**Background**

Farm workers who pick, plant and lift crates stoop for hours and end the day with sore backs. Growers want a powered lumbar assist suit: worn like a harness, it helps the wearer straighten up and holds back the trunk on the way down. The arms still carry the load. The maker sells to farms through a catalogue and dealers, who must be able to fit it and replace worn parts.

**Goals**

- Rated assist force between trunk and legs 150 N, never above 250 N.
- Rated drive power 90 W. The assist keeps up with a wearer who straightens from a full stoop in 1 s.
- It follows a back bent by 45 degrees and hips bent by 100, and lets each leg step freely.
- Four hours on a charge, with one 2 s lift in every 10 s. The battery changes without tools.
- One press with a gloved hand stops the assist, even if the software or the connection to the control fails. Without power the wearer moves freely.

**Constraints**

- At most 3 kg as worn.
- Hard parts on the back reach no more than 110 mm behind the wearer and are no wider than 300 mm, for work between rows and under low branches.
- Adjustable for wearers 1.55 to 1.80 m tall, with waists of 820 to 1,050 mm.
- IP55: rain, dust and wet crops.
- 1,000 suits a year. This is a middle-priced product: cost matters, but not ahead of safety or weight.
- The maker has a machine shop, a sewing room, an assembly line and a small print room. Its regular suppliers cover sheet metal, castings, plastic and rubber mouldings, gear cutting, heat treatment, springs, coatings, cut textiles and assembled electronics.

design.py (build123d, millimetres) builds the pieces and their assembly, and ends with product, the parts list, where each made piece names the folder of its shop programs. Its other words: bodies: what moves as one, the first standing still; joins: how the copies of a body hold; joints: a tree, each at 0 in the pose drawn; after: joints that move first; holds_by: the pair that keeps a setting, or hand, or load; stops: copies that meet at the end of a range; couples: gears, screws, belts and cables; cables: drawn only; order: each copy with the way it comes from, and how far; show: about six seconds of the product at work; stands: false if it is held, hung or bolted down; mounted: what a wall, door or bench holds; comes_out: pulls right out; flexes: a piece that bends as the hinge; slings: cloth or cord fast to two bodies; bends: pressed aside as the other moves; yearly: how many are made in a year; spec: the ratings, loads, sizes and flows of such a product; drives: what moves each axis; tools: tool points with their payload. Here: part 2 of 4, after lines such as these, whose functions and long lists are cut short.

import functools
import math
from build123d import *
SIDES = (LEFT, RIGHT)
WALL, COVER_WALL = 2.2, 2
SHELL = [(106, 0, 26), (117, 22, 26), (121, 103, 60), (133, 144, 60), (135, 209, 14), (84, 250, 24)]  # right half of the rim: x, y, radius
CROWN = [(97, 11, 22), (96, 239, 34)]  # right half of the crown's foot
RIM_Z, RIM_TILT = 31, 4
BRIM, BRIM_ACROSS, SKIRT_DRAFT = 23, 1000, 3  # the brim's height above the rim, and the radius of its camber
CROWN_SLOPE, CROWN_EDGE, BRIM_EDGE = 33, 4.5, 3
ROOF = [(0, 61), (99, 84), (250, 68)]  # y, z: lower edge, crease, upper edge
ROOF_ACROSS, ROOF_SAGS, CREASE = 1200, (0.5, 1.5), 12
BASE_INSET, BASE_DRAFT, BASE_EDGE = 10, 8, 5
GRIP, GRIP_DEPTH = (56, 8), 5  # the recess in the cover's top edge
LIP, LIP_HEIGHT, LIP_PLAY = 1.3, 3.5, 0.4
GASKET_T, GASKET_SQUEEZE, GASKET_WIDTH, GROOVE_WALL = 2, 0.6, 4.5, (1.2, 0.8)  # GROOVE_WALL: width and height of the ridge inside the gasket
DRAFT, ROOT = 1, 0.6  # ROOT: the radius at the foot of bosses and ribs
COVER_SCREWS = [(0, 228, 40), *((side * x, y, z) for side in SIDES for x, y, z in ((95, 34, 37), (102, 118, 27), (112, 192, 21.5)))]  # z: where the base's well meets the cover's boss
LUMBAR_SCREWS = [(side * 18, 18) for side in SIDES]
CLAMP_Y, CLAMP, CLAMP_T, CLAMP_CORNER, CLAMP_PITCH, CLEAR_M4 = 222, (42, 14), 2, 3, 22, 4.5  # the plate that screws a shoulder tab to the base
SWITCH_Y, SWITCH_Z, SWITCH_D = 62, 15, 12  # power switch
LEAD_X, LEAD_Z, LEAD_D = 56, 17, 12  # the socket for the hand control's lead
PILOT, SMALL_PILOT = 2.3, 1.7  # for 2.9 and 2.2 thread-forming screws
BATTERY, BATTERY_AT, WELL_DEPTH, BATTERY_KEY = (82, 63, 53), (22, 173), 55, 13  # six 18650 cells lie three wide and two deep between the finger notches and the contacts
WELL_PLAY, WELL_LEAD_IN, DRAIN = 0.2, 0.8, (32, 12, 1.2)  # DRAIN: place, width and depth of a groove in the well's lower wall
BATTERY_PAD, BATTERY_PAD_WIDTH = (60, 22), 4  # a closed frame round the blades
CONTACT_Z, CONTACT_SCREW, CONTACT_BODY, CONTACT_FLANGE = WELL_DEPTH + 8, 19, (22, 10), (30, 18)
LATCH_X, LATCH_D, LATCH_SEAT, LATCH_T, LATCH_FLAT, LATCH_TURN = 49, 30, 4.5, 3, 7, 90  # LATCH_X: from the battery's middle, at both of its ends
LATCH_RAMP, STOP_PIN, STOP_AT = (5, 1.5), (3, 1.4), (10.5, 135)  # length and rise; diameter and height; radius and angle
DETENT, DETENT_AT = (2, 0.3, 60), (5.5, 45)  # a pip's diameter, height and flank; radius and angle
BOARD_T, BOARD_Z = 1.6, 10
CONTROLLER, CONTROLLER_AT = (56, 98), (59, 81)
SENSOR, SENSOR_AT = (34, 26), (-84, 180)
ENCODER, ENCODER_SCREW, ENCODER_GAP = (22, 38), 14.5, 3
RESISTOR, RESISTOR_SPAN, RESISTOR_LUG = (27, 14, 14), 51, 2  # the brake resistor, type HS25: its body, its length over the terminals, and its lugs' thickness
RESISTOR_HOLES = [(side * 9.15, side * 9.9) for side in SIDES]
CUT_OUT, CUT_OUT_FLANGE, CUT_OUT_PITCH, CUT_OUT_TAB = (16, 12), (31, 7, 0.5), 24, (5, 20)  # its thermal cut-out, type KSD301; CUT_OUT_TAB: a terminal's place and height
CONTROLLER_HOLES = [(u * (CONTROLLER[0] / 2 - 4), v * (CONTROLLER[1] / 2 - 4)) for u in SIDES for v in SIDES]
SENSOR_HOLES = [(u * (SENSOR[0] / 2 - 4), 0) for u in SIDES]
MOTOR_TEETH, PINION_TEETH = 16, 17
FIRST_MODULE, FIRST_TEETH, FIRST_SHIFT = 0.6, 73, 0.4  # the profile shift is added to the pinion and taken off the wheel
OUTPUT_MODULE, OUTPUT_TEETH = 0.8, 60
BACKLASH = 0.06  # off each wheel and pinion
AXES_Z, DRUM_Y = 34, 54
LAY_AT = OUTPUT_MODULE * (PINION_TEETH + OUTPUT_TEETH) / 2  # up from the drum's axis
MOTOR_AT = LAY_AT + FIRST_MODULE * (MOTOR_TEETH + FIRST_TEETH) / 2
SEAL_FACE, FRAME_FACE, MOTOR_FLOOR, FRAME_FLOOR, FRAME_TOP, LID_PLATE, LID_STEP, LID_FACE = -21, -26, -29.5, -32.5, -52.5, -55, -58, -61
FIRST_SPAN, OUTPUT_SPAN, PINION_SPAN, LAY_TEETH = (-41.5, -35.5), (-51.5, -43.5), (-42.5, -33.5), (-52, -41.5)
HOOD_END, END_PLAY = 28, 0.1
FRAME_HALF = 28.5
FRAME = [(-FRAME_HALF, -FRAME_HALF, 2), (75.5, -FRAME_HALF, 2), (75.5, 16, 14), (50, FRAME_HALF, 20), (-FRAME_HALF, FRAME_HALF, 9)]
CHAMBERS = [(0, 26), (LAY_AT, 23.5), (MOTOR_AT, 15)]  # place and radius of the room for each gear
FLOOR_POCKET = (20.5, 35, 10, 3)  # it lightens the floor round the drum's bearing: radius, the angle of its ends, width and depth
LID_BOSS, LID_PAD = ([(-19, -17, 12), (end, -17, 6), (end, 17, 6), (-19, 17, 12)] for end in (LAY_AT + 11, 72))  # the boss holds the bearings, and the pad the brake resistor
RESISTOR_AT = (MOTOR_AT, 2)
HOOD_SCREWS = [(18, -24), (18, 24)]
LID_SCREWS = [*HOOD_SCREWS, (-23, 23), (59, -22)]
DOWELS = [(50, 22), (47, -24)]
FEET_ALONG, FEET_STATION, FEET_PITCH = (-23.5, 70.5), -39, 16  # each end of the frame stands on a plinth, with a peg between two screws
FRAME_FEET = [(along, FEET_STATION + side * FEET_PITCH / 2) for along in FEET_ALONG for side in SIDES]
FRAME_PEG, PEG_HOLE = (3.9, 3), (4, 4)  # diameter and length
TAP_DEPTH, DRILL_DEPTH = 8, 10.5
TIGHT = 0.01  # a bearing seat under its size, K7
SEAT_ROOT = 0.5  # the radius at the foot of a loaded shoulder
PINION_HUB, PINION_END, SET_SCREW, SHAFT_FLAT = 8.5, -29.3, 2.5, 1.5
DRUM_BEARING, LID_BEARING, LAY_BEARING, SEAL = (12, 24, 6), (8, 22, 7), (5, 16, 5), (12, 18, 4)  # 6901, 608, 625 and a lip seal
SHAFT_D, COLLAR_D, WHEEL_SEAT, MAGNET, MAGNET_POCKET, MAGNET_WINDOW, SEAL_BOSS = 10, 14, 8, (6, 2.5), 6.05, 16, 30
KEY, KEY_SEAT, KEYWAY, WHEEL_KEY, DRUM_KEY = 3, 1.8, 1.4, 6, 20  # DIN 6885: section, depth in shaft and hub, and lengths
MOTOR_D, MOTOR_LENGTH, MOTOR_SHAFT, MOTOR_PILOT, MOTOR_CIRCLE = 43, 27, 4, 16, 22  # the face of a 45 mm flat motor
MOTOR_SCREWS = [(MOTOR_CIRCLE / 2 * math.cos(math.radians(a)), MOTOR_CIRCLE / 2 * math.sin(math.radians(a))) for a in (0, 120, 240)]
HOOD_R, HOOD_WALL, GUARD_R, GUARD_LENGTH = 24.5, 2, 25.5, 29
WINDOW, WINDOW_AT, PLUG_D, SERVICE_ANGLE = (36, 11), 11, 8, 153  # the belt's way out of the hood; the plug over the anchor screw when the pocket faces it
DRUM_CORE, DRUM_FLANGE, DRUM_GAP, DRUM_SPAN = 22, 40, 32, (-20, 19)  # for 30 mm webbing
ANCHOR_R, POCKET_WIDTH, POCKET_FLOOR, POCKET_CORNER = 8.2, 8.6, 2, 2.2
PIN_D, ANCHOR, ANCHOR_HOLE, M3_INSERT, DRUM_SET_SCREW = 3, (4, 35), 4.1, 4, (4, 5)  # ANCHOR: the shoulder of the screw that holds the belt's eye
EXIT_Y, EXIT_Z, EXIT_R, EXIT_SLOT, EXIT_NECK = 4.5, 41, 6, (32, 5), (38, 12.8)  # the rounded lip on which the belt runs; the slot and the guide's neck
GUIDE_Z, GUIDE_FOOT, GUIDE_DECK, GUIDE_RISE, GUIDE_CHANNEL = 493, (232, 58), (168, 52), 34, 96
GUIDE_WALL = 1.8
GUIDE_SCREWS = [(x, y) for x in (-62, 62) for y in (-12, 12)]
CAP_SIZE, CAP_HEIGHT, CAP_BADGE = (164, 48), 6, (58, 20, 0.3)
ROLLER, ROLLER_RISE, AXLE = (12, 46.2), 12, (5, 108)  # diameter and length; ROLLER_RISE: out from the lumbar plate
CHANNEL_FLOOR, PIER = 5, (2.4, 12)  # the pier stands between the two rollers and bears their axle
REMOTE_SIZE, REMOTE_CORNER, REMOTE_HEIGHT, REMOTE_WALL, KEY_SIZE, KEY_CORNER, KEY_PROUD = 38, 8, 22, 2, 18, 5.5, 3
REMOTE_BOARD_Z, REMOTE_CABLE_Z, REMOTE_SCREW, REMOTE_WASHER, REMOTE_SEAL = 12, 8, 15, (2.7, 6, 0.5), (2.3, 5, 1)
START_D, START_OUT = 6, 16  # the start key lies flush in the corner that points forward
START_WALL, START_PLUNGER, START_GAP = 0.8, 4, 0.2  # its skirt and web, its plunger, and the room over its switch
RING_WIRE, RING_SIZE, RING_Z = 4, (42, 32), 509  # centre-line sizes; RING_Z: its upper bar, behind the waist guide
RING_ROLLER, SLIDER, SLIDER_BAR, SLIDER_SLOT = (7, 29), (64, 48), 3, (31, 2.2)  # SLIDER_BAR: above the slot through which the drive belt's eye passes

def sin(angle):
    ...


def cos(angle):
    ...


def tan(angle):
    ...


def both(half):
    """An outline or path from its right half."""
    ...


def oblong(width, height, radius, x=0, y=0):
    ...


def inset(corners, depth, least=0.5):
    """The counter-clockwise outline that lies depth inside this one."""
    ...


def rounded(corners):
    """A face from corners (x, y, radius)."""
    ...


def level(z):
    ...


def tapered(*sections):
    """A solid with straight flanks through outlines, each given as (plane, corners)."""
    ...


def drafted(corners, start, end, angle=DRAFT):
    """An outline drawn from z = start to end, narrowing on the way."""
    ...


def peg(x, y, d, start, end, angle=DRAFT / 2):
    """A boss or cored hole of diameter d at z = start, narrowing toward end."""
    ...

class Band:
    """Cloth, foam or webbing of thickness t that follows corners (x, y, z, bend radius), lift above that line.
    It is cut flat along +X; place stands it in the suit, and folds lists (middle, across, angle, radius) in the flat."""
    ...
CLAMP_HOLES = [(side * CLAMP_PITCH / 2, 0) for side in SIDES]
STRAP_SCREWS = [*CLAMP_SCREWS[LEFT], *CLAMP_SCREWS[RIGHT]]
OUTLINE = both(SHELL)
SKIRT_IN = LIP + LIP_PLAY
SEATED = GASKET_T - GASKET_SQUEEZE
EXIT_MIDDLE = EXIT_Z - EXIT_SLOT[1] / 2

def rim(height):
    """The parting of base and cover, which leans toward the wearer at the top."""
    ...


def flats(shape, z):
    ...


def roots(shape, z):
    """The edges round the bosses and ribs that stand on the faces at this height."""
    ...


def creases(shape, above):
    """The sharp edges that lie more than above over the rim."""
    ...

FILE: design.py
@functools.cache
def cover_form(wall):
    """The cover's outside, or the room that lies wall inside it: a skirt, a cambered brim and a faceted crown with a crease."""
    foot = SEATED - 3 * bool(wall)
    with BuildPart() as crown:
        with BuildSketch(Plane.YZ):
            with BuildLine():
                low, crease, high = (Vector(y, z - wall / cos(10)) for y, z in ROOF)
                SagittaArc(low, crease, ROOF_SAGS[0])
                SagittaArc(crease, high, ROOF_SAGS[1])
                Polyline(high, (high.X, 0), (low.X, 0), low)
            make_face()
            fillet(vertices().sort_by(Axis.Y)[-1], CREASE - wall)
        axis = Axis((0, 0, ROOF[1][1] - ROOF_ACROSS), (0, 1, 0))
        add(revolve(axis=axis, revolution_arc=16, mode=Mode.PRIVATE).rotate(axis, -8))
        add(tapered(*((rim(BRIM + rise), inset(both(CROWN), rise * tan(CROWN_SLOPE) + wall / cos(CROWN_SLOPE), 16 - wall)) for rise in (-10 - wall, 46))), mode=Mode.INTERSECT)
        fillet(creases(crown.part, BRIM - 6), CROWN_EDGE - wall)
    with BuildPart() as form:
        add(tapered(*((rim(rise), inset(OUTLINE, SKIRT_IN + wall + (rise - SEATED) * tan(SKIRT_DRAFT))) for rise in (foot, BRIM + 5))))
        with Locations(rim(BRIM - BRIM_ACROSS)):
            Cylinder(BRIM_ACROSS - wall, 900, rotation=(90, 0, 0), mode=Mode.INTERSECT)
        fillet(creases(form.part, 8), max(BRIM_EDGE - wall, 1))
        add(crown.part)
        fillet(creases(form.part, 8), 2.5 + wall)
        grip = inset(oblong(GRIP[0], 2 * GRIP[1], 3, 0, SHELL[-1][1]), -wall)
        add(tapered((rim(BRIM - GRIP_DEPTH - wall), grip), (rim(BRIM + 6), inset(grip, -0.5))), mode=Mode.SUBTRACT)
    return form.part


@functools.cache
def cover_hollow():
    with BuildPart() as hollow:
        add(cover_form(COVER_WALL))
        for x, y, z in COVER_SCREWS:
            add(peg(x, y, 6.4, z + 45, z) - peg(x, y, PILOT + 0.1, z, z + 45, 0.6), mode=Mode.SUBTRACT)
        on_boss = lambda point: any(PILOT < math.hypot(point.X - x, point.Y - y) < 3.7 and point.Z > z + 3 for x, y, z in COVER_SCREWS)
        fillet(hollow.edges().filter_by(lambda edge: all(map(on_boss, edge.positions((0, 0.3, 1))))), ROOT)
        add(drafted(oblong(EXIT_NECK[0] + 0.8, 12, 0, 0, 2), RIM_Z - 2, EXIT_MIDDLE + EXIT_NECK[1] / 2))  # cutout for the belt guide
    return hollow.part


def make_cover():
    with BuildPart() as cover:
        add(cover_form(0))
        add(cover_hollow(), mode=Mode.SUBTRACT)
    return cover.part


def tub(wall):
    with BuildPart() as form:
        add(tapered(*((level(z), inset(OUTLINE, BASE_INSET + wall - z * tan(BASE_DRAFT), 3)) for z in (wall, RIM_Z + 9))))
        fillet(form.faces().sort_by(Axis.Z)[0].edges(), BASE_EDGE - wall)
        split(bisect_by=rim(1 if wall else -WALL), keep=Keep.BOTTOM)
    return form.part


def wall_seat(start, end, along, z):
    """The frame of a fitting in the base's wall between two corners of its outline: z points outward."""
    start, way = Vector(start[:2]), (Vector(end[:2]) - Vector(start[:2])).normalized()
    out = way.cross(Vector(0, 0, 1))
    return Plane(start + way * along - out * (BASE_INSET - z * tan(BASE_DRAFT)) + Vector(0, 0, z), way, out * cos(BASE_DRAFT) - Vector(0, 0, sin(BASE_DRAFT)))


SWITCH_SEAT = wall_seat(OUTLINE[-3], OUTLINE[-2], SHELL[2][1] - SWITCH_Y, SWITCH_Z)
LEAD_SEAT = wall_seat(OUTLINE[-1], OUTLINE[0], SHELL[0][0] + LEAD_X, LEAD_Z)
FRAME_Z = AXES_Z - FRAME_HALF
FRAME_SCREWS = [(station, DRUM_Y + along) for along, station in FRAME_FEET]
PLINTHS = [(FEET_STATION, DRUM_Y + along) for along in FEET_ALONG]
PANEL_SCREWS = [*LUMBAR_SCREWS, *STRAP_SCREWS]
PACK = [(x, y, BATTERY_KEY if x > 0 < y else radius) for x, y, radius in oblong(*BATTERY[:2], 4)]  # one corner is rounder, so that it goes in one way only
WELL = [(BATTERY_AT[0] + x, BATTERY_AT[1] + y, radius) for x, y, radius in inset(PACK, -WELL_PLAY)]
WELL += [(DRAIN[0] + share * DRAIN[1], WELL[-1][1] - deep * DRAIN[2], 3) for share, deep in ((-0.6, 0), (-0.3, 1), (0.3, 1), (0.6, 0))]  # it drains toward its mouth
LATCH_SEATS = [Pos(BATTERY_AT[0] + side * LATCH_X, BATTERY_AT[1], LATCH_SEAT) * Rot(180, 0, 90 + 90 * side) for side in SIDES]  # x points to the battery, z to the wearer
BOARD_SCREWS = [(at[0] + x, at[1] + y) for at, holes in ((CONTROLLER_AT, CONTROLLER_HOLES), (SENSOR_AT, SENSOR_HOLES)) for x, y in holes]
CONTACT_SCREWS = [(BATTERY_AT[0] + side * CONTACT_SCREW, BATTERY_AT[1]) for side in SIDES]
CONTACT_WINDOW = inset(oblong(*CONTACT_BODY, 1, *BATTERY_AT), -0.35)
INSERT_HOLE = 8.5
# Ribs run from the winch's plinths into the walls and the battery's well, and from there to the shoulder tabs' screws; the rated pull lifts the floor by 0.3 mm, at 10 MPa
RIB_T, LOW_RIB_Y, HIGH_RIB_Y, TOP_RIB_Y, SIDE_RIB_X = 1.8, 23.2, 131.5, 200.2, -59.5
BUTTRESS = (18, DRUM_Y + HOOD_R + 0.3, HIGH_RIB_Y, AXES_Z + 3)  # it backs the hood when the ring is wound against the belt guide
RIBS_ACROSS = [(LOW_RIB_Y, -116, 30, 24), (90, -118, SIDE_RIB_X, 14), (HIGH_RIB_Y, -126, -27, 21), (HIGH_RIB_Y, -27, 126, 16), (TOP_RIB_Y, -126, 126, 13)]  # y, from x, to x, top
RIBS_ALONG = [(SIDE_RIB_X, 4, 98, 14), (SIDE_RIB_X, 98, HIGH_RIB_Y, 21), (SIDE_RIB_X, HIGH_RIB_Y, TOP_RIB_Y, 13), (-36, 4, LOW_RIB_Y, 24), (18, 4, HIGH_RIB_Y, 7), BUTTRESS, (-16, LOW_RIB_Y, 141, 7),
              *((x, HIGH_RIB_Y, 141, 16) for x in (-10, 18, 46)), (-36, HIGH_RIB_Y, 157, 21), *((x, TOP_RIB_Y, 244, 13) for x, _ in STRAP_SCREWS)]  # x, from y, to y, top
CRADLE = (24.2, 28, 31.4, 38)  # the belt guide's seat on the lowest rib: inner and outer x of its ears, its floor and their top


def polar(radius, angle):
    return radius * cos(angle), radius * sin(angle)


def pip(angle, play=0.0):
    """A detent's pip on the latch's seat, or its dimple in the latch."""
    return peg(*polar(DETENT_AT[0], angle), DETENT[0] + 4 * play, 0, DETENT[1] + play, DETENT[2])


def plinth(x, y, width, start, end):
    return drafted(oblong(FEET_PITCH + width, width, width / 2 - 0.5, x, y), start, end, 2)


def rib(left, low, right, high, top):
    return drafted(oblong(right - left + RIB_T, high - low + RIB_T, 0, (left + right) / 2, (low + high) / 2), 1, top, DRAFT / 2)


@functools.cache
def base_body():
    """The base's outside: a wedge with a flange, and the wells that open toward the wearer."""
    with BuildPart() as body:
        add(tub(0))
        add(tapered((rim(-WALL), OUTLINE), (rim(LIP_HEIGHT), inset(OUTLINE, 0.2))))
        add(tapered((rim(LIP_HEIGHT), inset(OUTLINE, 4)), (rim(52), inset(OUTLINE, 5))))  # stock for the wells, which rise above the rim
        wells = [drafted(WELL, 0, WELL_DEPTH), *(seat * well for seat in LATCH_SEATS for well in (peg(0, 0, LATCH_D + 2, LATCH_SEAT, 0, 2), peg(0, 0, M3_INSERT, 0, -6, 0)))]
        wells += [peg(x, y, 7.6, 0, z - WALL) for x, y, z in COVER_SCREWS] + [plinth(x, y, 9.8, 0, FRAME_Z - WALL) for x, y in PLINTHS]
        wells += [peg(x, y, 5, 0, INSERT_HOLE, 0) for x, y in PANEL_SCREWS]
        add(wells, mode=Mode.SUBTRACT)
        fillet([edge for z in (WELL_DEPTH, FRAME_Z - WALL) for face in flats(body.part, z) for edge in face.outer_wire().edges()], ROOT)
        add(drafted(inset(WELL, -WELL_LEAD_IN - 0.5), -0.5, WELL_LEAD_IN + 0.5, 45), mode=Mode.SUBTRACT)
        add([seat * stud for seat in LATCH_SEATS for stud in (peg(*polar(*STOP_AT), STOP_PIN[0], 0, STOP_PIN[1], 2), pip(DETENT_AT[1]), pip(DETENT_AT[1] + 180))])
    return body.part


@functools.cache
def base_stands():
    """What rises from the base's floor: the walls of the wells, plinths, bosses and ribs."""
    with BuildPart() as stands:
        add(drafted(inset(WELL, -WALL), 1, WELL_DEPTH + WALL))
        add([seat * stand for seat in LATCH_SEATS for stand in (peg(0, 0, LATCH_D + 2 + 2 * WALL, LATCH_SEAT - 1, -WALL, 2), peg(0, 0, 8, LATCH_SEAT - 1, -8))])
        add([peg(x, y, 11.2, 1, z) for x, y, z in COVER_SCREWS])
        add([plinth(x, y, 14.2, 1, FRAME_Z) for x, y in PLINTHS] + [peg(x, y, FRAME_PEG[0], FRAME_Z, FRAME_Z + FRAME_PEG[1], 2) for x, y in PLINTHS])
        add([rib(SIDE_RIB_X, y + side * 2.5, x - FEET_PITCH / 2, y + side * 2.5, FRAME_Z) for x, y in PLINTHS for side in SIDES])
        add([peg(x, y, 9.4, 1, INSERT_HOLE + 2) for x, y in PANEL_SCREWS])
        add([peg(x, y, 6.2, 1, BOARD_Z) for x, y in BOARD_SCREWS])
        add([peg(x, y, 6.2, WELL_DEPTH + 1, CONTACT_Z) for x, y in CONTACT_SCREWS])
        add([rib(left, y, right, y, top) for y, left, right, top in RIBS_ACROSS])
        add([rib(x, low, x, high, top) for x, low, high, top in RIBS_ALONG])
        add(rib(-CRADLE[1], LOW_RIB_Y, CRADLE[1], LOW_RIB_Y, CRADLE[3]) - drafted(oblong(2 * CRADLE[0], 10, 0, 0, LOW_RIB_Y), CRADLE[2], CRADLE[3], -3))
    return stands.part


@functools.cache
def base_hollow():
    with BuildPart() as hollow:
        add(tub(WALL))
        add(tapered((rim(0), inset(OUTLINE, LIP + 0.15)), (rim(54), inset(OUTLINE, LIP - 1.3))))
        ridge = [inset(OUTLINE, LIP + GASKET_WIDTH + 0.45 + more) for more in (0, GROOVE_WALL[0])]  # with the lip it makes the gasket's groove
        add(tapered((rim(0), ridge[0]), (rim(GROOVE_WALL[1]), ridge[0])) - tapered((rim(-1), ridge[1]), (rim(2), ridge[1])), mode=Mode.SUBTRACT)
        add(base_stands(), mode=Mode.SUBTRACT)
        fillet(roots(hollow.part, WALL), ROOT)
        add([peg(x, y, 3.2, z - WALL, z, 0) for x, y, z in COVER_SCREWS] + [peg(x, y, CLEAR_M4, FRAME_Z - WALL, FRAME_Z, 0) for x, y in FRAME_SCREWS])
        add([peg(x, y, PILOT, WALL, BOARD_Z, 0) for x, y in BOARD_SCREWS] + [peg(x, y, SMALL_PILOT, WELL_DEPTH + WALL, CONTACT_Z, 0) for x, y in CONTACT_SCREWS])
        add(drafted(CONTACT_WINDOW, WELL_DEPTH + WALL, WELL_DEPTH, 3))
    return hollow.part


def make_base():
    with BuildPart() as base:
        add(base_body())
        add(base_hollow(), mode=Mode.SUBTRACT)
        for seat, d in ((SWITCH_SEAT, SWITCH_D), (LEAD_SEAT, LEAD_D)):
            with Locations(seat):
                Cylinder(d / 2 + 0.1, 4 * WALL, mode=Mode.SUBTRACT)
    return base.part


def foam_seal(plane, outline, *holes):
    """Self-adhesive closed-cell EPDM that lies on this plane, at its free thickness."""
    return Band([plane.from_local_coords((x, 0, GASKET_T / 2)) for x in (0, 1)], plane.z_dir, GASKET_T).cut(outline, holes)


gasket = foam_seal(rim(0), inset(OUTLINE, LIP + 0.3), inset(OUTLINE, LIP + 0.3 + GASKET_WIDTH))
contact_seal = foam_seal(level(WELL_DEPTH + WALL), oblong(*CONTACT_FLANGE, 2, *BATTERY_AT), CONTACT_WINDOW)
battery_pad = foam_seal(level(WELL_DEPTH - GASKET_T), oblong(*BATTERY_PAD, 6), inset(oblong(*BATTERY_PAD, 6), BATTERY_PAD_WIDTH))  # it seals the blades in, and presses the battery against its latches

DUCT_LOW, DUCT_SIZE, MOUTH_SIZE = EXIT_MIDDLE - EXIT_NECK[1] / 2 - 0.1, (46, 16), (48, 22)
HOOD_FLAT = DRUM_Y - HOOD_R - FRAME_FACE * tan(DRAFT)  # on the spine
MOUTH = Plane((0, 0, SEATED - HOOD_FLAT), (cos(DRAFT), 0, -sin(DRAFT)), (sin(DRAFT), 0, cos(DRAFT)))
DUCT_FRONT = Plane((0, 0, DUCT_LOW * tan(SKIRT_DRAFT) - SKIRT_IN - COVER_WALL - SEATED), (1, 0, 0), (0, sin(SKIRT_DRAFT), cos(SKIRT_DRAFT)))
NECK_ROOT, EXIT_FLARE = SKIRT_IN + COVER_WALL + SEATED + 1, 14


def mouth(wall):
    return oblong(MOUTH_SIZE[0] - 2 * wall, MOUTH_SIZE[1] - 2 * wall, max(4 - wall, 1), 0, DUCT_LOW - 0.5 + MOUTH_SIZE[1] / 2)


def duct(wall):
    """Inside the shell the belt guide is a duct between two foam seals, from the cover's skirt to the drum's hood. Its z points out of the slot."""
    return tapered((DUCT_FRONT.offset(-wall), inset(oblong(*DUCT_SIZE, 3, 0, DUCT_LOW + DUCT_SIZE[1] / 2), wall)), (MOUTH, mouth(wall)))


duct_seal = foam_seal(MOUTH.offset(-SEATED), mouth(-0.3), mouth(2.8))
NECK_SIDE, NECK_TOP, COLLAR_FOOT = EXIT_NECK[0] / 2 + 0.1, EXIT_MIDDLE + EXIT_NECK[1] / 2 + 0.1, RIM_Z + GASKET_T - 0.4
neck_seal = foam_seal(DUCT_FRONT.offset(-GASKET_SQUEEZE), both([(NECK_SIDE, NECK_TOP, 0.6), (NECK_SIDE, COLLAR_FOOT, 0.6), (DUCT_SIZE[0] / 2, COLLAR_FOOT, 0.6), (DUCT_SIZE[0] / 2, DUCT_LOW + DUCT_SIZE[1], 3)]))


def throat(depth):
    """The slot, which flares both ways from its rounded lip, from outside to this depth."""
    flare = lambda y: abs(y - EXIT_Y) * tan(EXIT_FLARE)
    with BuildPart() as slot:
        add(tapered(*((level(-y), inset(oblong(*EXIT_SLOT, 1, 0, EXIT_MIDDLE), -flare(y))) for y in (SKIRT_IN, EXIT_Y, NECK_ROOT + HOOD_WALL + ROOT))))
        fillet(slot.edges().filter_by_position(Axis.Z, -EXIT_Y - 0.01, -EXIT_Y + 0.01).filter_by(lambda edge: edge.bounding_box().size.Z < 0.01), EXIT_R)
        split(bisect_by=level(-depth))
    return slot.part


def belt_guide_body():
    with BuildPart() as body:
        add(duct(0))
        add(drafted(oblong(*EXIT_NECK, 0.6, 0, EXIT_MIDDLE), -NECK_ROOT, -SKIRT_IN))
        add(throat(EXIT_Y), mode=Mode.SUBTRACT)
    return body.part


def belt_guide_hollow():
    with BuildPart() as hollow:
        add(duct(HOOD_WALL))
        fillet(hollow.faces().sort_by(Axis.Z)[-1].edges(), ROOT)
        add(throat(NECK_ROOT + HOOD_WALL + ROOT))
    return hollow.part


def hollowed(body, hollow):
    with BuildPart() as moulding:
        add(body)
        add(hollow, mode=Mode.SUBTRACT)
    return moulding.part


def make_belt_guide():
    return hollowed(belt_guide_body(), belt_guide_hollow())


def make_battery_latch():
    """A quarter-turn button with a flat that frees the battery; its z points to the wearer.
    Underneath it has a ramp that draws the battery home, a groove whose ends meet the base's stop pin, and dimples that drop on the base's pips, open and shut."""
    with BuildPart() as latch:
        add(peg(0, 0, LATCH_D, LATCH_T, 0, 2))
        split(bisect_by=Plane((0, -LATCH_FLAT, LATCH_T), z_dir=(0, cos(2), sin(2))))
        for side in SIDES:
            add(drafted(oblong(7, 2, 0.8, side * 10, 0), LATCH_T, LATCH_T + 3, 2))  # finger ribs
        fillet(roots(latch.part, LATCH_T), ROOT)
        with BuildSketch(Plane.YZ.offset(DETENT_AT[0] + 1)):
            Polygon((-LATCH_FLAT - 1, 0), (LATCH_RAMP[0] - LATCH_FLAT, 0), (-LATCH_FLAT, LATCH_RAMP[1]), (-LATCH_FLAT - 1, LATCH_RAMP[1]), align=None)
        extrude(amount=LATCH_D, mode=Mode.SUBTRACT)
        with BuildSketch():
            SlotArc(Edge.make_three_point_arc(*(polar(STOP_AT[0], STOP_AT[1] - turn) for turn in (1, LATCH_TURN / 2, LATCH_TURN - 1))), STOP_PIN[0] + 0.4)
        extrude(amount=STOP_PIN[1] + 0.2, mode=Mode.SUBTRACT)
        add([pip(DETENT_AT[1] + k * LATCH_TURN, 0.05) for k in range(4)], mode=Mode.SUBTRACT)
        Cylinder(2.1, 4 * LATCH_T, mode=Mode.SUBTRACT)
    return latch.part


def make_strap_clamp():
    with BuildPart() as clamp:
        with BuildSketch():
            RectangleRounded(*CLAMP, CLAMP_CORNER)
            with Locations(*CLAMP_HOLES):
                Circle(CLEAR_M4 / 2, mode=Mode.SUBTRACT)
        extrude(amount=CLAMP_T)
    return clamp.part


# ---------------------------------------------------------------- gear train. Its frame: x up from the drum's axis, y out from the wearer, z along the shafts
LEAD_IN = 0.3


def toothed(module, teeth, shift):
    """An involute spur gear's face, 20 degrees, with a tooth on +X."""
    pitch = module * teeth / 2
    base, root, tip = pitch * cos(20), pitch + (shift - 1.25) * module, pitch + (shift + 1) * module
    involute = lambda radius: math.degrees(math.tan(math.acos(base / radius)) - math.acos(base / radius))
    half = lambda radius: 90 / teeth + math.degrees((shift * module * tan(20) - BACKLASH / 2) / pitch) + involute(pitch) - involute(max(radius, base))
    at = lambda radius, angle: Vector(radius * cos(angle), radius * sin(angle))
    start, edges = max(root, base), []
    for k in range(teeth):
        middle = 360 * k / teeth
        for way in (-1, 1):
            edges.append(Edge.make_spline([at(r, middle + way * half(r)) for r in (start + (tip - start) * (n / 4) ** 1.5 for n in range(5))]))
            if root < base:
                edges.append(Edge.make_line(at(root, middle + way * half(root)), at(base, middle + way * half(root))))
        edges.append(Edge.make_three_point_arc(*(at(tip, middle + way * half(tip)) for way in (-1, 0, 1))))
        edges.append(Edge.make_three_point_arc(at(root, middle + half(root)), at(root, middle + 180 / teeth), at(root, middle + 360 / teeth - half(root))))
    return Face(Wire(edges))


def teeth(module, count, span, shift=0):
    return Solid.extrude(toothed(module, count, shift).moved(Pos(0, 0, span[0])), (0, 0, span[1] - span[0]))


def tip(module, count, shift=0):
    return module * (count + 2 + 2 * shift)


def turned(profile):
    """A round piece from its section: (diameter, z)."""
    with BuildPart() as piece:
        with BuildSketch(Plane.XZ):
            Polygon(*((d / 2, z) for d, z in profile), align=None)
        revolve(axis=Axis.Z)
    return piece.part


def rod(x, y, d, start, end):
    return peg(x, y, d, start, end, 0)


def seat(x, y, d, start, end, lead_in=LEAD_IN):
    """A bore with a lead-in at its mouth."""
    way = math.copysign(lead_in, end - start)
    return Pos(x, y) * turned([(0, start), (d + 2 * lead_in, start), (d, start + way), (d, end), (0, end)])


def tapped(d, pitch, depth=TAP_DEPTH, drilled=DRILL_DEPTH):
    """A blind tapped hole that goes down from z = 0."""
    return turned([(0, 0), (d, 0), (d, -depth), (d - pitch, -depth), (d - pitch, -drilled), (0, -drilled - (d - pitch) / 2 / tan(70))])


FLIP = Rot(180, 0, 0)
DOWEL_HOLE, DOWEL_DEPTH, DOWEL_PILOT, DOWEL_DRILL, DOWEL_SLIP = 2.98, 6, 2.8, 7.5, 3.05
FOOT_TAP, FOOT_DRILL, CLEAR_M3, RELIEF = 9, 11, 3.4, (12, 0.4)  # RELIEF: under a small bearing's inner ring

def make_gear_frame():
    with BuildPart() as frame:
        with BuildSketch(level(FRAME_TOP)):
            add(rounded(FRAME))
        extrude(amount=FRAME_FACE - FRAME_TOP)
        add(rod(0, 0, SEAL_BOSS, FRAME_FACE, SEAL_FACE))
        with BuildSketch(level(FRAME_TOP)):
            for x, radius in CHAMBERS:
                with Locations((x, 0)):
                    Circle(radius)
        extrude(amount=FRAME_FLOOR - FRAME_TOP, mode=Mode.SUBTRACT)
        radius, end, width, depth = FLOOR_POCKET
        with BuildSketch(level(FRAME_FLOOR)):
            SlotArc(Edge.make_three_point_arc(*(polar(radius, angle) for angle in (end, 180, -end))), width)
        extrude(amount=depth, mode=Mode.SUBTRACT)
        add([seat(0, 0, DRUM_BEARING[1] - TIGHT, FRAME_FLOOR, FRAME_FLOOR + DRUM_BEARING[2]), seat(0, 0, SEAL[1], SEAL_FACE, FRAME_FLOOR),
             seat(LAY_AT, 0, LAY_BEARING[1] - TIGHT, FRAME_FLOOR, FRAME_FLOOR + LAY_BEARING[2]), rod(LAY_AT, 0, RELIEF[0], FRAME_FLOOR, FRAME_FLOOR + LAY_BEARING[2] + RELIEF[1]),
             rod(MOTOR_AT, 0, 2 * CHAMBERS[2][1], FRAME_FLOOR, MOTOR_FLOOR), seat(MOTOR_AT, 0, MOTOR_PILOT, FRAME_FACE, FRAME_FLOOR)], mode=Mode.SUBTRACT)
        add([rod(MOTOR_AT + x, y, CLEAR_M3, FRAME_FLOOR, FRAME_FACE) for x, y in MOTOR_SCREWS], mode=Mode.SUBTRACT)
        add([Pos(x, y, FRAME_TOP) * FLIP * tapped(3, 0.5) for x, y in LID_SCREWS] + [Pos(x, y, FRAME_FACE) * tapped(3, 0.5) for x, y in HOOD_SCREWS], mode=Mode.SUBTRACT)
        add([Pos(x, y, FRAME_TOP) * FLIP * tapped(DOWEL_HOLE, DOWEL_HOLE - DOWEL_PILOT, DOWEL_DEPTH, DOWEL_DRILL) for x, y in DOWELS], mode=Mode.SUBTRACT)
        add([Pos(x, -FRAME_HALF, z) * Rot(90, 0, 0) * tapped(4, 0.7, FOOT_TAP, FOOT_DRILL) for x, z in FRAME_FEET], mode=Mode.SUBTRACT)
        add([Pos(x, -FRAME_HALF, FEET_STATION) * Rot(90, 0, 0) * tapped(PEG_HOLE[0], 0, PEG_HOLE[1] / 2, PEG_HOLE[1]) for x in FEET_ALONG], mode=Mode.SUBTRACT)
    return frame.part


ENCODER_SCREWS = [(side * ENCODER_SCREW, 0) for side in SIDES]  # both above the base's rim, where a driver reaches them
RESISTOR_SCREWS = [(RESISTOR_AT[0] - y, RESISTOR_AT[1] - x) for x, y in RESISTOR_HOLES]
CUT_OUT_SCREWS = [(LAY_AT, side * CUT_OUT_PITCH / 2) for side in SIDES]


def make_gear_lid():
    """With the frame it is the brake resistor's heat sink."""
    with BuildPart() as lid:
        with BuildSketch(level(LID_PLATE)):
            add(rounded(FRAME))
        extrude(amount=FRAME_TOP - LID_PLATE)
        for outline, face in ((LID_PAD, LID_STEP), (LID_BOSS, LID_FACE)):
            with BuildSketch(level(face)):
                add(rounded(outline))
            extrude(amount=LID_PLATE - face)
        add([seat(0, 0, LID_BEARING[1] - TIGHT, FRAME_TOP, FRAME_TOP - LID_BEARING[2]), rod(0, 0, MAGNET_WINDOW, FRAME_TOP, LID_FACE),
             seat(LAY_AT, 0, LAY_BEARING[1] - TIGHT, FRAME_TOP, FRAME_TOP - LAY_BEARING[2]), rod(LAY_AT, 0, RELIEF[0], FRAME_TOP, FRAME_TOP - LAY_BEARING[2] - RELIEF[1])], mode=Mode.SUBTRACT)
        add([rod(x, y, CLEAR_M3, FRAME_TOP, LID_FACE) for x, y in LID_SCREWS] + [rod(x, y, DOWEL_SLIP, FRAME_TOP, LID_FACE) for x, y in DOWELS], mode=Mode.SUBTRACT)
        add([rod(x, y, 2.5, FRAME_TOP, LID_FACE) for x, y in (*ENCODER_SCREWS, *CUT_OUT_SCREWS, *RESISTOR_SCREWS)], mode=Mode.SUBTRACT)
    return lid.part


SHOULDERS = (FRAME_TOP + END_PLAY, FRAME_FLOOR - END_PLAY)
DRUM_SEAT, HUB_SEAT = SHAFT_D - 0.03, SHAFT_D + 0.02  # a slip fit for the drum, a press fit for the output wheel
DRUM_SHAFT = [(LID_BEARING[0] - 0.6, LID_FACE), (LID_BEARING[0], LID_FACE + 0.3), (LID_BEARING[0], SHOULDERS[0]), (HUB_SEAT - 0.6, SHOULDERS[0]), (HUB_SEAT, SHOULDERS[0] + 0.3),
              (HUB_SEAT, OUTPUT_SPAN[1]), (COLLAR_D, OUTPUT_SPAN[1]), (COLLAR_D, SHOULDERS[1]), (DRUM_BEARING[0], SHOULDERS[1]), (DRUM_BEARING[0], DRUM_SPAN[0] - 0.6),
              (DRUM_BEARING[0] - 0.4, DRUM_SPAN[0]), (DRUM_SEAT, DRUM_SPAN[0]), (DRUM_SEAT, DRUM_SPAN[1] - 1), (DRUM_SEAT - 1, DRUM_SPAN[1])]
KEYS = [(sum(OUTPUT_SPAN) / 2, WHEEL_KEY), (0, DRUM_KEY)]  # middle and length
KEY_FLOOR = SHAFT_D / 2 - KEY_SEAT
KEY_SIDE = Rot(0, 0, 180)  # the keys lie opposite the belt's eye


def key_place(middle):
    return Plane((-KEY_FLOOR, 0, middle), (0, 0, 1), (-1, 0, 0)).location


def make_key(length):
    with BuildPart() as key:
        with BuildSketch():
            SlotOverall(length, KEY)
        extrude(amount=KEY)
    return key.part


def keyway(start, end):
    return Solid.make_box(SHAFT_D / 2 + KEYWAY, KEY, end - start, Plane((0, -KEY / 2, start)))


def make_drum_shaft():
    """250 N on the overhung drum bends it by 43 MPa in the bearing and 51 MPa at the drum's shoulder."""
    with BuildPart() as shaft:
        add(turned([(0, LID_FACE), *DRUM_SHAFT, (0, DRUM_SPAN[1])]))
        fillet(roots(shaft.part, DRUM_SPAN[0]), SEAT_ROOT)
        add([rod(0, 0, MAGNET_POCKET, LID_FACE, LID_FACE + MAGNET[1]), *(key_place(middle) * make_key(length) for middle, length in KEYS)], mode=Mode.SUBTRACT)
    return shaft.part


LAY_ENDS = (FRAME_TOP - LAY_BEARING[2], FRAME_FLOOR + LAY_BEARING[2])
LAY_COLLAR, PINION_TIP = 7, tip(OUTPUT_MODULE, PINION_TEETH)
LAYSHAFT = [(LAY_BEARING[0] - 0.6, LAY_ENDS[0]), (LAY_BEARING[0], LAY_ENDS[0] + 0.3), (LAY_BEARING[0], SHOULDERS[0]), (LAY_COLLAR, SHOULDERS[0]), (LAY_COLLAR, LAY_TEETH[0]),
            (PINION_TIP, LAY_TEETH[0]), (PINION_TIP, LAY_TEETH[1]), (WHEEL_SEAT + 0.08, LAY_TEETH[1]), (WHEEL_SEAT + 0.08, FIRST_SPAN[1]), (LAY_COLLAR, FIRST_SPAN[1] + 1), (LAY_COLLAR, SHOULDERS[1]),
            (LAY_BEARING[0], SHOULDERS[1]), (LAY_BEARING[0], LAY_ENDS[1] - 0.3), (LAY_BEARING[0] - 0.6, LAY_ENDS[1])]


def make_layshaft():
    """The output pinion, cut on its shaft; the first wheel is pressed on its knurled seat."""
    with BuildPart() as shaft:
        add(turned([(0, LAY_ENDS[0]), *(corner for corner in LAYSHAFT if corner[0] != PINION_TIP), (0, LAY_ENDS[1])]))
        add(teeth(OUTPUT_MODULE, PINION_TEETH, LAY_TEETH))
        fillet(roots(shaft.part, LAY_TEETH[1]), SEAT_ROOT)
    return shaft.part


SET_SCREW_AT = (PINION_SPAN[1] + PINION_END) / 2


def make_motor_pinion():
    """A set screw in its hub bears on the flat of the motor's shaft."""
    with BuildPart() as pinion:
        add(teeth(FIRST_MODULE, MOTOR_TEETH, PINION_SPAN, FIRST_SHIFT))
        add(rod(0, 0, PINION_HUB, PINION_SPAN[1], PINION_END))
        add(seat(0, 0, MOTOR_SHAFT, PINION_END, PINION_SPAN[0]), mode=Mode.SUBTRACT)
        with BuildSketch(Plane.YZ):
            with Locations((0, SET_SCREW_AT)):
                Circle(SET_SCREW / 2)
        extrude(amount=PINION_HUB, mode=Mode.SUBTRACT)
    return pinion.part


FIRST_HOLES, WHEEL_HOLES = (6, 25.5, 11), (6, 30, 11)  # count, circle and diameter of the lightening holes


def lightening(count, circle, d):
    return [(*polar(circle / 2, (k + 0.5) * 360 / count), d) for k in range(count)]


def make_first_wheel():
    with BuildPart() as wheel:
        add(teeth(FIRST_MODULE, FIRST_TEETH, FIRST_SPAN, -FIRST_SHIFT))
        add([seat(0, 0, WHEEL_SEAT, *FIRST_SPAN, SEAT_ROOT), *(rod(*hole, *FIRST_SPAN) for hole in lightening(*FIRST_HOLES))], mode=Mode.SUBTRACT)
    return wheel.part


def make_output_wheel():
    """Pressed over its key, against the drum shaft's collar."""
    with BuildPart() as wheel:
        add(teeth(OUTPUT_MODULE, OUTPUT_TEETH, OUTPUT_SPAN))
        add([seat(0, 0, SHAFT_D, *OUTPUT_SPAN[::-1]), keyway(*OUTPUT_SPAN), *(rod(*hole, *OUTPUT_SPAN) for hole in lightening(*WHEEL_HOLES))], mode=Mode.SUBTRACT)
    return wheel.part


FLANGE = [(DRUM_FLANGE, DRUM_GAP / 2 + 0.5), (DRUM_FLANGE - 1, DRUM_GAP / 2), (DRUM_CORE, DRUM_GAP / 2)]
POCKET_LENGTH = DRUM_GAP - 0.4
DRUM_SCREW = Plane((0, DRUM_SEAT / 2 + DRUM_SET_SCREW[1], 0), z_dir=(0, 1, 0)).location


def make_drum():
    """It slides over its key against the shaft's shoulder, and a set screw under the belt keeps it there."""
    with BuildPart() as drum:
        add(turned([(0, DRUM_SPAN[0]), (DRUM_FLANGE, DRUM_SPAN[0]), *((d, -z) for d, z in FLANGE), *reversed(FLANGE), (DRUM_FLANGE, DRUM_SPAN[1]), (0, DRUM_SPAN[1])]))
        with BuildSketch(Plane.YZ.offset(POCKET_FLOOR)):  # pocket for the belt's eye
            RectangleRounded(POCKET_WIDTH, POCKET_LENGTH, POCKET_CORNER)
        extrude(amount=DRUM_FLANGE, mode=Mode.SUBTRACT)
        add([seat(0, 0, SHAFT_D, *DRUM_SPAN, SEAT_ROOT), KEY_SIDE * keyway(*DRUM_SPAN), rod(ANCHOR_R, 0, ANCHOR_HOLE, 0, DRUM_SPAN[1]), rod(ANCHOR_R, 0, 3, DRUM_SPAN[0], 0),
             DRUM_SCREW * rod(0, 0, DRUM_SET_SCREW[0], 5, -DRUM_CORE / 3)], mode=Mode.SUBTRACT)
    return drum.part


HOOD = [(HOOD_R, -HOOD_R, HOOD_R - 0.5), (HOOD_R, HOOD_R, HOOD_R - 0.5), (-HOOD_R, HOOD_R, 4), (-HOOD_R, -HOOD_R, HOOD_R - 0.5)]
EAR_T, EAR_END = 4, math.hypot(*HOOD_SCREWS[0]) + 3.8
PLUG_AT = (ANCHOR_R * cos(SERVICE_ANGLE), ANCHOR_R * sin(SERVICE_ANGLE))
hood_seal = foam_seal(level(FRAME_FACE), inset(HOOD, -0.5), inset(HOOD, HOOD_WALL + 1))


def hood_body():
    """The wet room round the drum, and beside it a guard that keeps the cables off the motor's rotor."""
    with BuildPart() as body:
        add(drafted(HOOD, FRAME_FACE, HOOD_END))
        fillet(body.faces().sort_by(Axis.Z)[-1].edges(), 3)
        for x, y in HOOD_SCREWS:
            add(Rot(0, 0, math.degrees(math.atan2(y, x))) * drafted(oblong(12, 7.6, 3.5, EAR_END - 6), FRAME_FACE, FRAME_FACE + EAR_T, 2))
        fillet([edge for face in flats(body.part, FRAME_FACE + EAR_T) for edge in face.edges() if (edge @ 0.5 - Vector(0, 0, FRAME_FACE + EAR_T)).length < HOOD_R + 1], ROOT)
        add(peg(MOTOR_AT, 0, 2 * GUARD_R, FRAME_FACE, FRAME_FACE + GUARD_LENGTH, DRAFT))
        for side in SIDES:
            add(drafted(oblong(16, HOOD_WALL + 0.2, 0, MOTOR_AT / 2, side * 7), FRAME_FACE, FRAME_FACE + GUARD_LENGTH, DRAFT / 2))
    return body.part


def hood_hollow():
    with BuildPart() as hollow:
        add(drafted(inset(HOOD, HOOD_WALL), FRAME_FACE, HOOD_END - HOOD_WALL))
        fillet(hollow.faces().sort_by(Axis.Z)[-1].edges(), 1)
        add(drafted(inset(HOOD, -0.8), FRAME_FACE, FRAME_FACE + SEATED))  # room for the seal: ears and guard stand on the frame
        add(peg(MOTOR_AT, 0, 2 * (GUARD_R - HOOD_WALL), FRAME_FACE, FRAME_FACE + GUARD_LENGTH, DRAFT))
        add(drafted(oblong(20, 10, 0, MOTOR_AT, GUARD_R - 2), FRAME_FACE, FRAME_FACE + 8))  # notch for the motor's socket
        add([rod(*PLUG_AT, PLUG_D, HOOD_END - HOOD_WALL, HOOD_END), *(rod(x, y, CLEAR_M3, FRAME_FACE, FRAME_FACE + EAR_T) for x, y in HOOD_SCREWS)])
    return hollow.part


def hood_window():
    """The belt's way out, which is also the drain; a slide of the mould forms it."""
    return Plane((1 - HOOD_R, WINDOW_AT, 0), (0, 0, 1), (-1, 0, 0)) * drafted(oblong(*WINDOW, 2), -3, 2 * HOOD_R, -DRAFT)


def make_drum_hood():
    with BuildPart() as hood:
        add(hollowed(hood_body(), hood_hollow()))
        add(hood_window(), mode=Mode.SUBTRACT)
    return hood.part


def board(size, holes, hole=3.2, corner=2):
    with BuildPart() as plate:
        with BuildSketch():
            RectangleRounded(*size, corner)
            with Locations(*holes):
                Circle(hole / 2, mode=Mode.SUBTRACT)
        extrude(amount=BOARD_T)
    return plate.part


ENCODER_HOLES = [(0, side * ENCODER_SCREW) for side in SIDES]
REMOTE_HOLES, TAB_SCREWS = ([polar(side * REMOTE_SCREW, angle) for side in SIDES] for angle in (45, -45))
START_AT = polar(START_OUT, -45)
REMOTE_BOARD = (REMOTE_SIZE - 2 * REMOTE_WALL - 2,) * 2


def make_controller_board():
    return board(CONTROLLER, CONTROLLER_HOLES)


def make_sensor_board():
    return board(SENSOR, SENSOR_HOLES)


def make_encoder_board():
    return board(ENCODER, ENCODER_HOLES, 2.7)


def make_control_board():
    return board(REMOTE_BOARD, REMOTE_HOLES, 2.7, 5)


# ---------------------------------------------------------------- waist guide, belt rollers and hand control
CHANNEL, AXLE_SLOT, AXLE_FLOOR = oblong(GUIDE_CHANNEL, 100, 0), oblong(AXLE[1] + 0.6, AXLE[0] + 0.1, 0.6), ROLLER_RISE - AXLE[0] / 2
GUIDE_STEP = 22  # where the bosses' holes step down


def bridge(wall):
    """Two feet, and between them the channel through which belt, ring and leg belts pass freely; its walls have slots for the rollers' axle."""
    foot, deck = oblong(*GUIDE_FOOT, 10), oblong(*GUIDE_DECK, 20)
    with BuildPart() as form:
        add(tapered((level(0), oblong(GUIDE_FOOT[0] - 2.8 * wall, GUIDE_FOOT[1] - 2 * wall, 10 - wall)) if wall else (level(0), foot),
                    (level(GUIDE_RISE - wall), oblong(GUIDE_DECK[0] - 0.9 * wall, GUIDE_DECK[1] - 1.8 * wall, 20 - wall)) if wall else (level(GUIDE_RISE), deck)))
        for outline, floor in ((CHANNEL, CHANNEL_FLOOR), (AXLE_SLOT, AXLE_FLOOR)):
            add(drafted(inset(outline, -wall), floor - wall, GUIDE_RISE + 1, -DRAFT), mode=Mode.SUBTRACT)
    return form.part


def waist_guide_body():
    with BuildPart() as body:
        add(bridge(0))
        add(drafted(oblong(*PIER, 0.8), CHANNEL_FLOOR, AXLE_FLOOR))
        fillet(roots(body.part, CHANNEL_FLOOR), ROOT)
        add([peg(x, y, PILOT + 0.1, GUIDE_RISE, GUIDE_STEP, 0.6) for x, y in GUIDE_SCREWS], mode=Mode.SUBTRACT)
    return body.part


def waist_guide_hollow():
    with BuildPart() as hollow:
        add(bridge(GUIDE_WALL))
        add([peg(x, y, 7.8, GUIDE_RISE, 0) - peg(x, y, 3, 0, GUIDE_STEP, 0.6) for x, y in GUIDE_SCREWS], mode=Mode.SUBTRACT)
        fillet(roots(hollow.part, GUIDE_RISE - GUIDE_WALL), ROOT)
    return hollow.part


def make_waist_guide():
    return hollowed(waist_guide_body(), waist_guide_hollow())


CAP_WALL, CAP_SEAT, CAP_RECESS = 2, 2.2, (15, 7)


def cap_form(wall):
    with BuildPart() as form:
        add(drafted(inset(oblong(*CAP_SIZE, CAP_SIZE[1] / 2 - 1), wall), 0, CAP_HEIGHT - wall, 4))
        fillet(form.faces().sort_by(Axis.Z)[-1].edges(), 3 - wall)
        for x, y in GUIDE_SCREWS:
            add(drafted(inset(oblong(*CAP_RECESS, 3.2, x, y), -0.8 * wall), CAP_HEIGHT, 0 if wall else CAP_SEAT, 2), mode=Mode.SUBTRACT)
    return form.part


def cap_fingers():
    """They keep the rollers' axle down in its slots."""
    return [drafted(oblong(1.6, AXLE[0] - 0.4, 0, side * (AXLE[1] / 2 - 2.5)), CAP_HEIGHT - 1, AXLE_FLOOR + AXLE[0] + 0.2 - GUIDE_RISE, DRAFT / 2) for side in SIDES]


def cap_body():
    with BuildPart() as body:
        add(cap_form(0))
        add(cap_fingers())
        add(drafted(oblong(*CAP_BADGE[:2], 2), CAP_HEIGHT, CAP_HEIGHT - CAP_BADGE[2], 10), mode=Mode.SUBTRACT)  # recess for the badge
    return body.part


def cap_hollow():
    with BuildPart() as hollow:
        add(cap_form(CAP_WALL))
        add(cap_fingers(), mode=Mode.SUBTRACT)
        fillet(roots(hollow.part, CAP_HEIGHT - CAP_WALL), ROOT)
        add([rod(x, y, 3.2, 0, CAP_SEAT) for x, y in GUIDE_SCREWS])
    return hollow.part


def make_guide_cap():
    return hollowed(cap_body(), cap_hollow())


ROLLER_BORE, ROLLER_EDGE = AXLE[0] + 0.1, 0.5


def make_belt_roller():
    """One for each leg belt, since these run opposite ways in walking; the drive belt turns over both, and loses 5% of its pull at 40 degrees. Its chamfered end faces outward."""
    with BuildPart() as roller:
        add(rod(0, 0, ROLLER[0], -ROLLER[1] / 2, ROLLER[1] / 2))
        chamfer(roller.faces().sort_by(Axis.Z)[-1].edges(), ROLLER_EDGE)
        add(seat(0, 0, ROLLER_BORE, ROLLER[1] / 2, -ROLLER[1] / 2), mode=Mode.SUBTRACT)
    return roller.part


def make_roller_axle():
    with BuildPart() as axle:
        add(rod(0, 0, AXLE[0], -AXLE[1] / 2, AXLE[1] / 2))
        chamfer(axle.edges().filter_by(GeomType.CIRCLE), ROLLER_EDGE)
    return axle.part


REMOTE_OUTLINE = oblong(REMOTE_SIZE, REMOTE_SIZE, REMOTE_CORNER)
REMOTE_DRAFT, BOARD_TOP, CASE_CEILING, CASE_RIM = 2, REMOTE_BOARD_Z + BOARD_T, REMOTE_HEIGHT - REMOTE_WALL, REMOTE_WALL + SEATED
CABLE_SEAT = Plane((-REMOTE_SIZE / 2 + (REMOTE_CABLE_Z - CASE_RIM) * tan(REMOTE_DRAFT), 0, REMOTE_CABLE_Z), z_dir=(-1, 0, 0))
GROMMET_HOLE, REMOTE_POST, KEY_PLAY = 6, 5.4, 0.3
KEY_OUTLINE = oblong(KEY_SIZE, KEY_SIZE, KEY_CORNER)
control_gasket = foam_seal(level(REMOTE_WALL), inset(REMOTE_OUTLINE, -0.2), inset(REMOTE_OUTLINE, REMOTE_WALL + 0.1))  # the board, between posts and bosses, sets its squeeze


def case_form(wall):
    with BuildPart() as form:
        add(drafted(inset(REMOTE_OUTLINE, wall), CASE_RIM, REMOTE_HEIGHT - wall, REMOTE_DRAFT))
        fillet(form.faces().sort_by(Axis.Z)[-1].edges(), 3.5 - wall)
    return form.part


def case_hollow():
    with BuildPart() as hollow:
        add(case_form(REMOTE_WALL))
        add([peg(x, y, 4.6, CASE_CEILING, BOARD_TOP) - rod(x, y, SMALL_PILOT, BOARD_TOP, CASE_CEILING) for x, y in REMOTE_HOLES], mode=Mode.SUBTRACT)
        add([drafted(inset(KEY_OUTLINE, -KEY_PLAY), CASE_CEILING, REMOTE_HEIGHT, 2), peg(*START_AT, START_D + 2 * KEY_PLAY, CASE_CEILING, REMOTE_HEIGHT, 2)])
    return hollow.part


def make_control_case():
    with BuildPart() as case:
        add(hollowed(case_form(0), case_hollow()))
        with Locations(CABLE_SEAT):
            Cylinder(GROMMET_HOLE / 2, 3 * REMOTE_WALL, mode=Mode.SUBTRACT)
    return case.part


def make_control_back():
    """Four posts bear the board. The case's screws pass through two, on bonded seals; the other two have blind holes for the pull tab's screws."""
    with BuildPart() as back:
        add(drafted(REMOTE_OUTLINE, 0, REMOTE_WALL, REMOTE_DRAFT))
        spigot = inset(REMOTE_OUTLINE, REMOTE_WALL + 0.1)
        add(drafted(spigot, REMOTE_WALL, CASE_RIM + 0.8, 3) - drafted(inset(spigot, 1.2), CASE_RIM + 0.8, REMOTE_WALL, 3))
        add([peg(x, y, REMOTE_POST, REMOTE_WALL, REMOTE_BOARD_Z) for x, y in (*REMOTE_HOLES, *TAB_SCREWS)])
        fillet(back.edges().filter_by(GeomType.CIRCLE).filter_by(lambda edge: abs(2 * edge.radius - REMOTE_POST) < 1e-3), ROOT)
        add([peg(x, y, 2.7, REMOTE_BOARD_Z, 0, 0.6) for x, y in REMOTE_HOLES] + [peg(x, y, SMALL_PILOT + 0.05, 0, REMOTE_BOARD_Z - REMOTE_WALL) for x, y in TAB_SCREWS], mode=Mode.SUBTRACT)
    return back.part


KEY_TOP, KEY_SKIRT, KEY_GAP = REMOTE_HEIGHT + KEY_PROUD, 1.2, 0.4
STOP_SWITCH, START_SWITCH = 5.1, 1.6  # the heights of the switches under the keys
KEY_SQUEEZE = 0.4  # at each end of a key's skirt, 11% in all, which seals its hole in the case
KEY_FOOT, KEY_SHOULDER, PLUNGER = BOARD_TOP - KEY_SQUEEZE, CASE_CEILING + KEY_SQUEEZE, BOARD_TOP + KEY_GAP + KEY_SQUEEZE


def stop_key_body():
    with BuildPart() as body:
        add(drafted(KEY_OUTLINE, CASE_CEILING, KEY_TOP, 2))
        fillet(body.faces().sort_by(Axis.Z)[-1].edges(), 1.5)
        add(drafted(inset(KEY_OUTLINE, -KEY_SKIRT), KEY_FOOT, KEY_SHOULDER))
    return body.part


def stop_key_hollow():
    with BuildPart() as hollow:
        add(drafted(inset(KEY_OUTLINE, 0.2), KEY_FOOT, CASE_CEILING - KEY_SKIRT))
        add(drafted(inset(KEY_OUTLINE, 1.5), CASE_CEILING - KEY_SKIRT, KEY_TOP - 2))
        add(peg(0, 0, 4, KEY_TOP, PLUNGER + STOP_SWITCH, 2), mode=Mode.SUBTRACT)
    return hollow.part


def make_stop_key():
    """It stands proud of the case, so that a flat palm works it."""
    return hollowed(stop_key_body(), stop_key_hollow())


def start_key_body():
    with BuildPart() as body:
        add(peg(0, 0, START_D, CASE_CEILING, REMOTE_HEIGHT + KEY_SQUEEZE, 2))
        fillet(body.faces().sort_by(Axis.Z)[-1].edges(), 0.6)
        add(peg(0, 0, START_D + 2 * KEY_SKIRT, KEY_FOOT, KEY_SHOULDER, DRAFT))
    return body.part


def start_key_hollow():
    with BuildPart() as hollow:
        add(peg(0, 0, START_D + 2 * (KEY_SKIRT - START_WALL), KEY_FOOT, KEY_SHOULDER - START_WALL, DRAFT))
        add(peg(0, 0, START_PLUNGER, REMOTE_HEIGHT, BOARD_TOP + START_SWITCH + START_GAP + KEY_SQUEEZE, 2), mode=Mode.SUBTRACT)
    return hollow.part


def make_start_key():
    """Once its skirt is squeezed it lies flush, beside the stop key and below it, so that only a fingertip works it."""
    return hollowed(start_key_body(), start_key_hollow())


# ---------------------------------------------------------------- bought parts
def make_screw(d, length, head_d, head_h, key=0, point=0):
    """A button or pan head with a hexagon socket (key) or a cross recess; point is a thread-forming screw's tip."""
    with BuildPart() as screw:
        with BuildSketch(Plane.XZ):
            with BuildLine():
                Polyline((0.27 * head_d, head_h), (0, head_h), (0, -length), (0.1 * d if point else 0.38 * d, -length), (d / 2, (point or 0.12 * d) - length), (d / 2, 0), (head_d / 2, 0), (head_d / 2, (0.15 if key else 0.5) * head_h))
                SagittaArc((0.27 * head_d, head_h), (head_d / 2, (0.15 if key else 0.5) * head_h), 0.08 * head_h)
            make_face()
        revolve(axis=Axis.Z)
        with BuildSketch(level(head_h)):
            if key:
                RegularPolygon(key / 2, 6, major_radius=False)
            else:
                Rectangle(0.5 * head_d, 0.12 * head_d)
                Rectangle(0.12 * head_d, 0.5 * head_d)
        extrude(amount=-0.6 * head_h, mode=Mode.SUBTRACT)
    return screw.part


def make_anchor_screw():
    """A shoulder screw; z = 0 is the end of its shoulder. The whole 250 N bends it by 210 MPa, so that the belt's end is a stop."""
    d, length = ANCHOR
    with BuildPart() as screw:
        add(turned([(0, -4), (3, -4), (3, 0), (d, 0), (d, length), (7, length), (7, length + 2.6), (6.4, length + 3), (0, length + 3)]))
        with BuildSketch(level(length + 3)):
            RegularPolygon(1.25, 6, major_radius=False)
        extrude(amount=-2, mode=Mode.SUBTRACT)
    return screw.part


def make_set_screw(d, length):
    with BuildPart() as screw:
        add(turned([(0, 0), (d, 0), (d, 0.12 * d - length), (0.76 * d, -length), (0, -length)]))
        with BuildSketch():
            RegularPolygon(d / 4, 6, major_radius=False)
        extrude(amount=-0.4 * length, mode=Mode.SUBTRACT)
    return screw.part


def make_washer(bore, outside, height, start=0):
    return turned([(bore, start), (outside, start), (outside, start + height), (bore, start + height)])


def make_o_ring(bore, cord):
    with BuildPart() as ring:
        Torus((bore + cord) / 2, cord / 2)
    return ring.part


def make_pin(d, length):
    return turned([(0, 0), (0.8 * d, 0), (d, 0.1 * d), (d, length - 0.1 * d), (0.8 * d, length), (0, length)])


def make_race(size, outer):
    bore, outside, width = size
    between = bore + 0.32 * (outside - bore)
    return make_washer(between + 0.5, outside, width) if outer else make_washer(bore, between, width)


def make_shaft_seal():
    bore, outside, width = SEAL
    return turned([(outside, 0), (outside, width), (bore + 1.4, width), (bore, width - 1.2), (bore, width - 2), (bore + 2.4, 1), (bore + 3.6, 1), (bore + 3.6, width - 1.2), (outside - 2.2, width - 1.2), (outside - 2.2, 0)])


def make_nut(across_flats, height):
    with BuildPart() as nut:
        with BuildSketch():
            RegularPolygon(across_flats / 2, 6, major_radius=False)
            Circle(SWITCH_D / 2, mode=Mode.SUBTRACT)
        extrude(amount=height)
    return nut.part


PLUG_NUT, PLUG_END = 3, 30


def make_lead_socket():
    """The panel half of an M8 connector; z = 0 is the underside of its flange."""
    return turned([(0, -11), (8, -11), (8, -8), (LEAD_D, -8), (LEAD_D, 0), (15, 0), (15, 2), (8, 2), (8, 9), (0, 9)])


def make_lead_plug():
    """Its cable half, with a coupling nut and a moulded boot."""
    return turned([(8, PLUG_NUT), (10.5, PLUG_NUT), (10.5, 12), (9, 12), (9, 22), (5.5, PLUG_END), (0, PLUG_END), (0, 9), (8, 9)])


def make_brake_resistor():
    length, width, height = RESISTOR
    with BuildPart() as resistor:
        with BuildSketch(Plane.YZ):
            add(rounded(both([(width / 2, 0, 0), (width / 2, height, 4)])))
        extrude(amount=length / 2, both=True)
        with BuildSketch():
            with Locations(*RESISTOR_HOLES):
                Rectangle(length - 2 * RESISTOR_HOLES[1][0], 7.6)
                Circle(1.6, mode=Mode.SUBTRACT)
        extrude(amount=RESISTOR_LUG)
        with Locations((0, 0, height / 2)):
            Cylinder(1, RESISTOR_SPAN, rotation=(0, 90, 0))  # terminals
    return resistor.part


def make_cut_out():
    """A bimetal disc in a can, with a flange, two blade terminals and a reset pin; its sensing face is z = 0."""
    with BuildPart() as cut_out:
        with BuildSketch():
            SlotOverall(*CUT_OUT_FLANGE[:2])
            with Locations(*((side * CUT_OUT_PITCH / 2, 0) for side in SIDES)):
                Circle(1.6, mode=Mode.SUBTRACT)
        extrude(amount=CUT_OUT_FLANGE[2])
        add([rod(0, 0, CUT_OUT[0], 0, CUT_OUT[1]), rod(0, 0, 3.5, 0, CUT_OUT[1] + 3)])
        with BuildSketch():
            with Locations(*((side * CUT_OUT_TAB[0], 0) for side in SIDES)):
                Rectangle(0.8, 4.8)
        extrude(amount=CUT_OUT_TAB[1])
    return cut_out.part


RING_BEND, RING_NUT = 6, (7, 12)


def make_ring():
    """A square quick link, whose nut opens one side, so that the drive belt comes off it."""
    half, drop = RING_SIZE[0] / 2, -RING_SIZE[1]
    with BuildPart() as ring:
        with BuildLine() as path:
            FilletPolyline(((drop + RING_NUT[1]) / 2 - 1, half), (0, half), (0, -half), (drop, -half), (drop, half), ((drop - RING_NUT[1]) / 2 + 1, half), radius=RING_BEND)
        with BuildSketch(Plane(path.line @ 0, z_dir=path.line % 0)):
            Circle(RING_WIRE / 2)
        sweep()
        with BuildSketch(Plane.YZ.offset(drop / 2)):
            with Locations((half, 0)):
                RegularPolygon(RING_NUT[0] / 2, 6, major_radius=False, rotation=30)
        extrude(amount=RING_NUT[1] / 2, both=True)
    return ring.part


def make_ring_roller():
    """The sleeve that turns on the link's lower bar."""
    return make_washer(RING_WIRE + 0.3, *RING_ROLLER, -RING_ROLLER[1] / 2)


def make_power_switch():
    with BuildPart() as switch:
        add(turned([(0, -18), (10.5, -18), (10.5, -9), (SWITCH_D, -9), (SWITCH_D, 0), (15, 0), (15, 1), (13.5, 2), (9.5, 2), (9.5, 3), (8.5, 3.6), (0, 3.6)]))
        with Locations(*((side * 2.5, 0, -20) for side in SIDES)):
            Box(0.8, 2.8, 4)
    return switch.part


STATOR_FLANGE, STATOR_STACK, MOTOR_PLUG = 6, 36, (0, 27, 3)
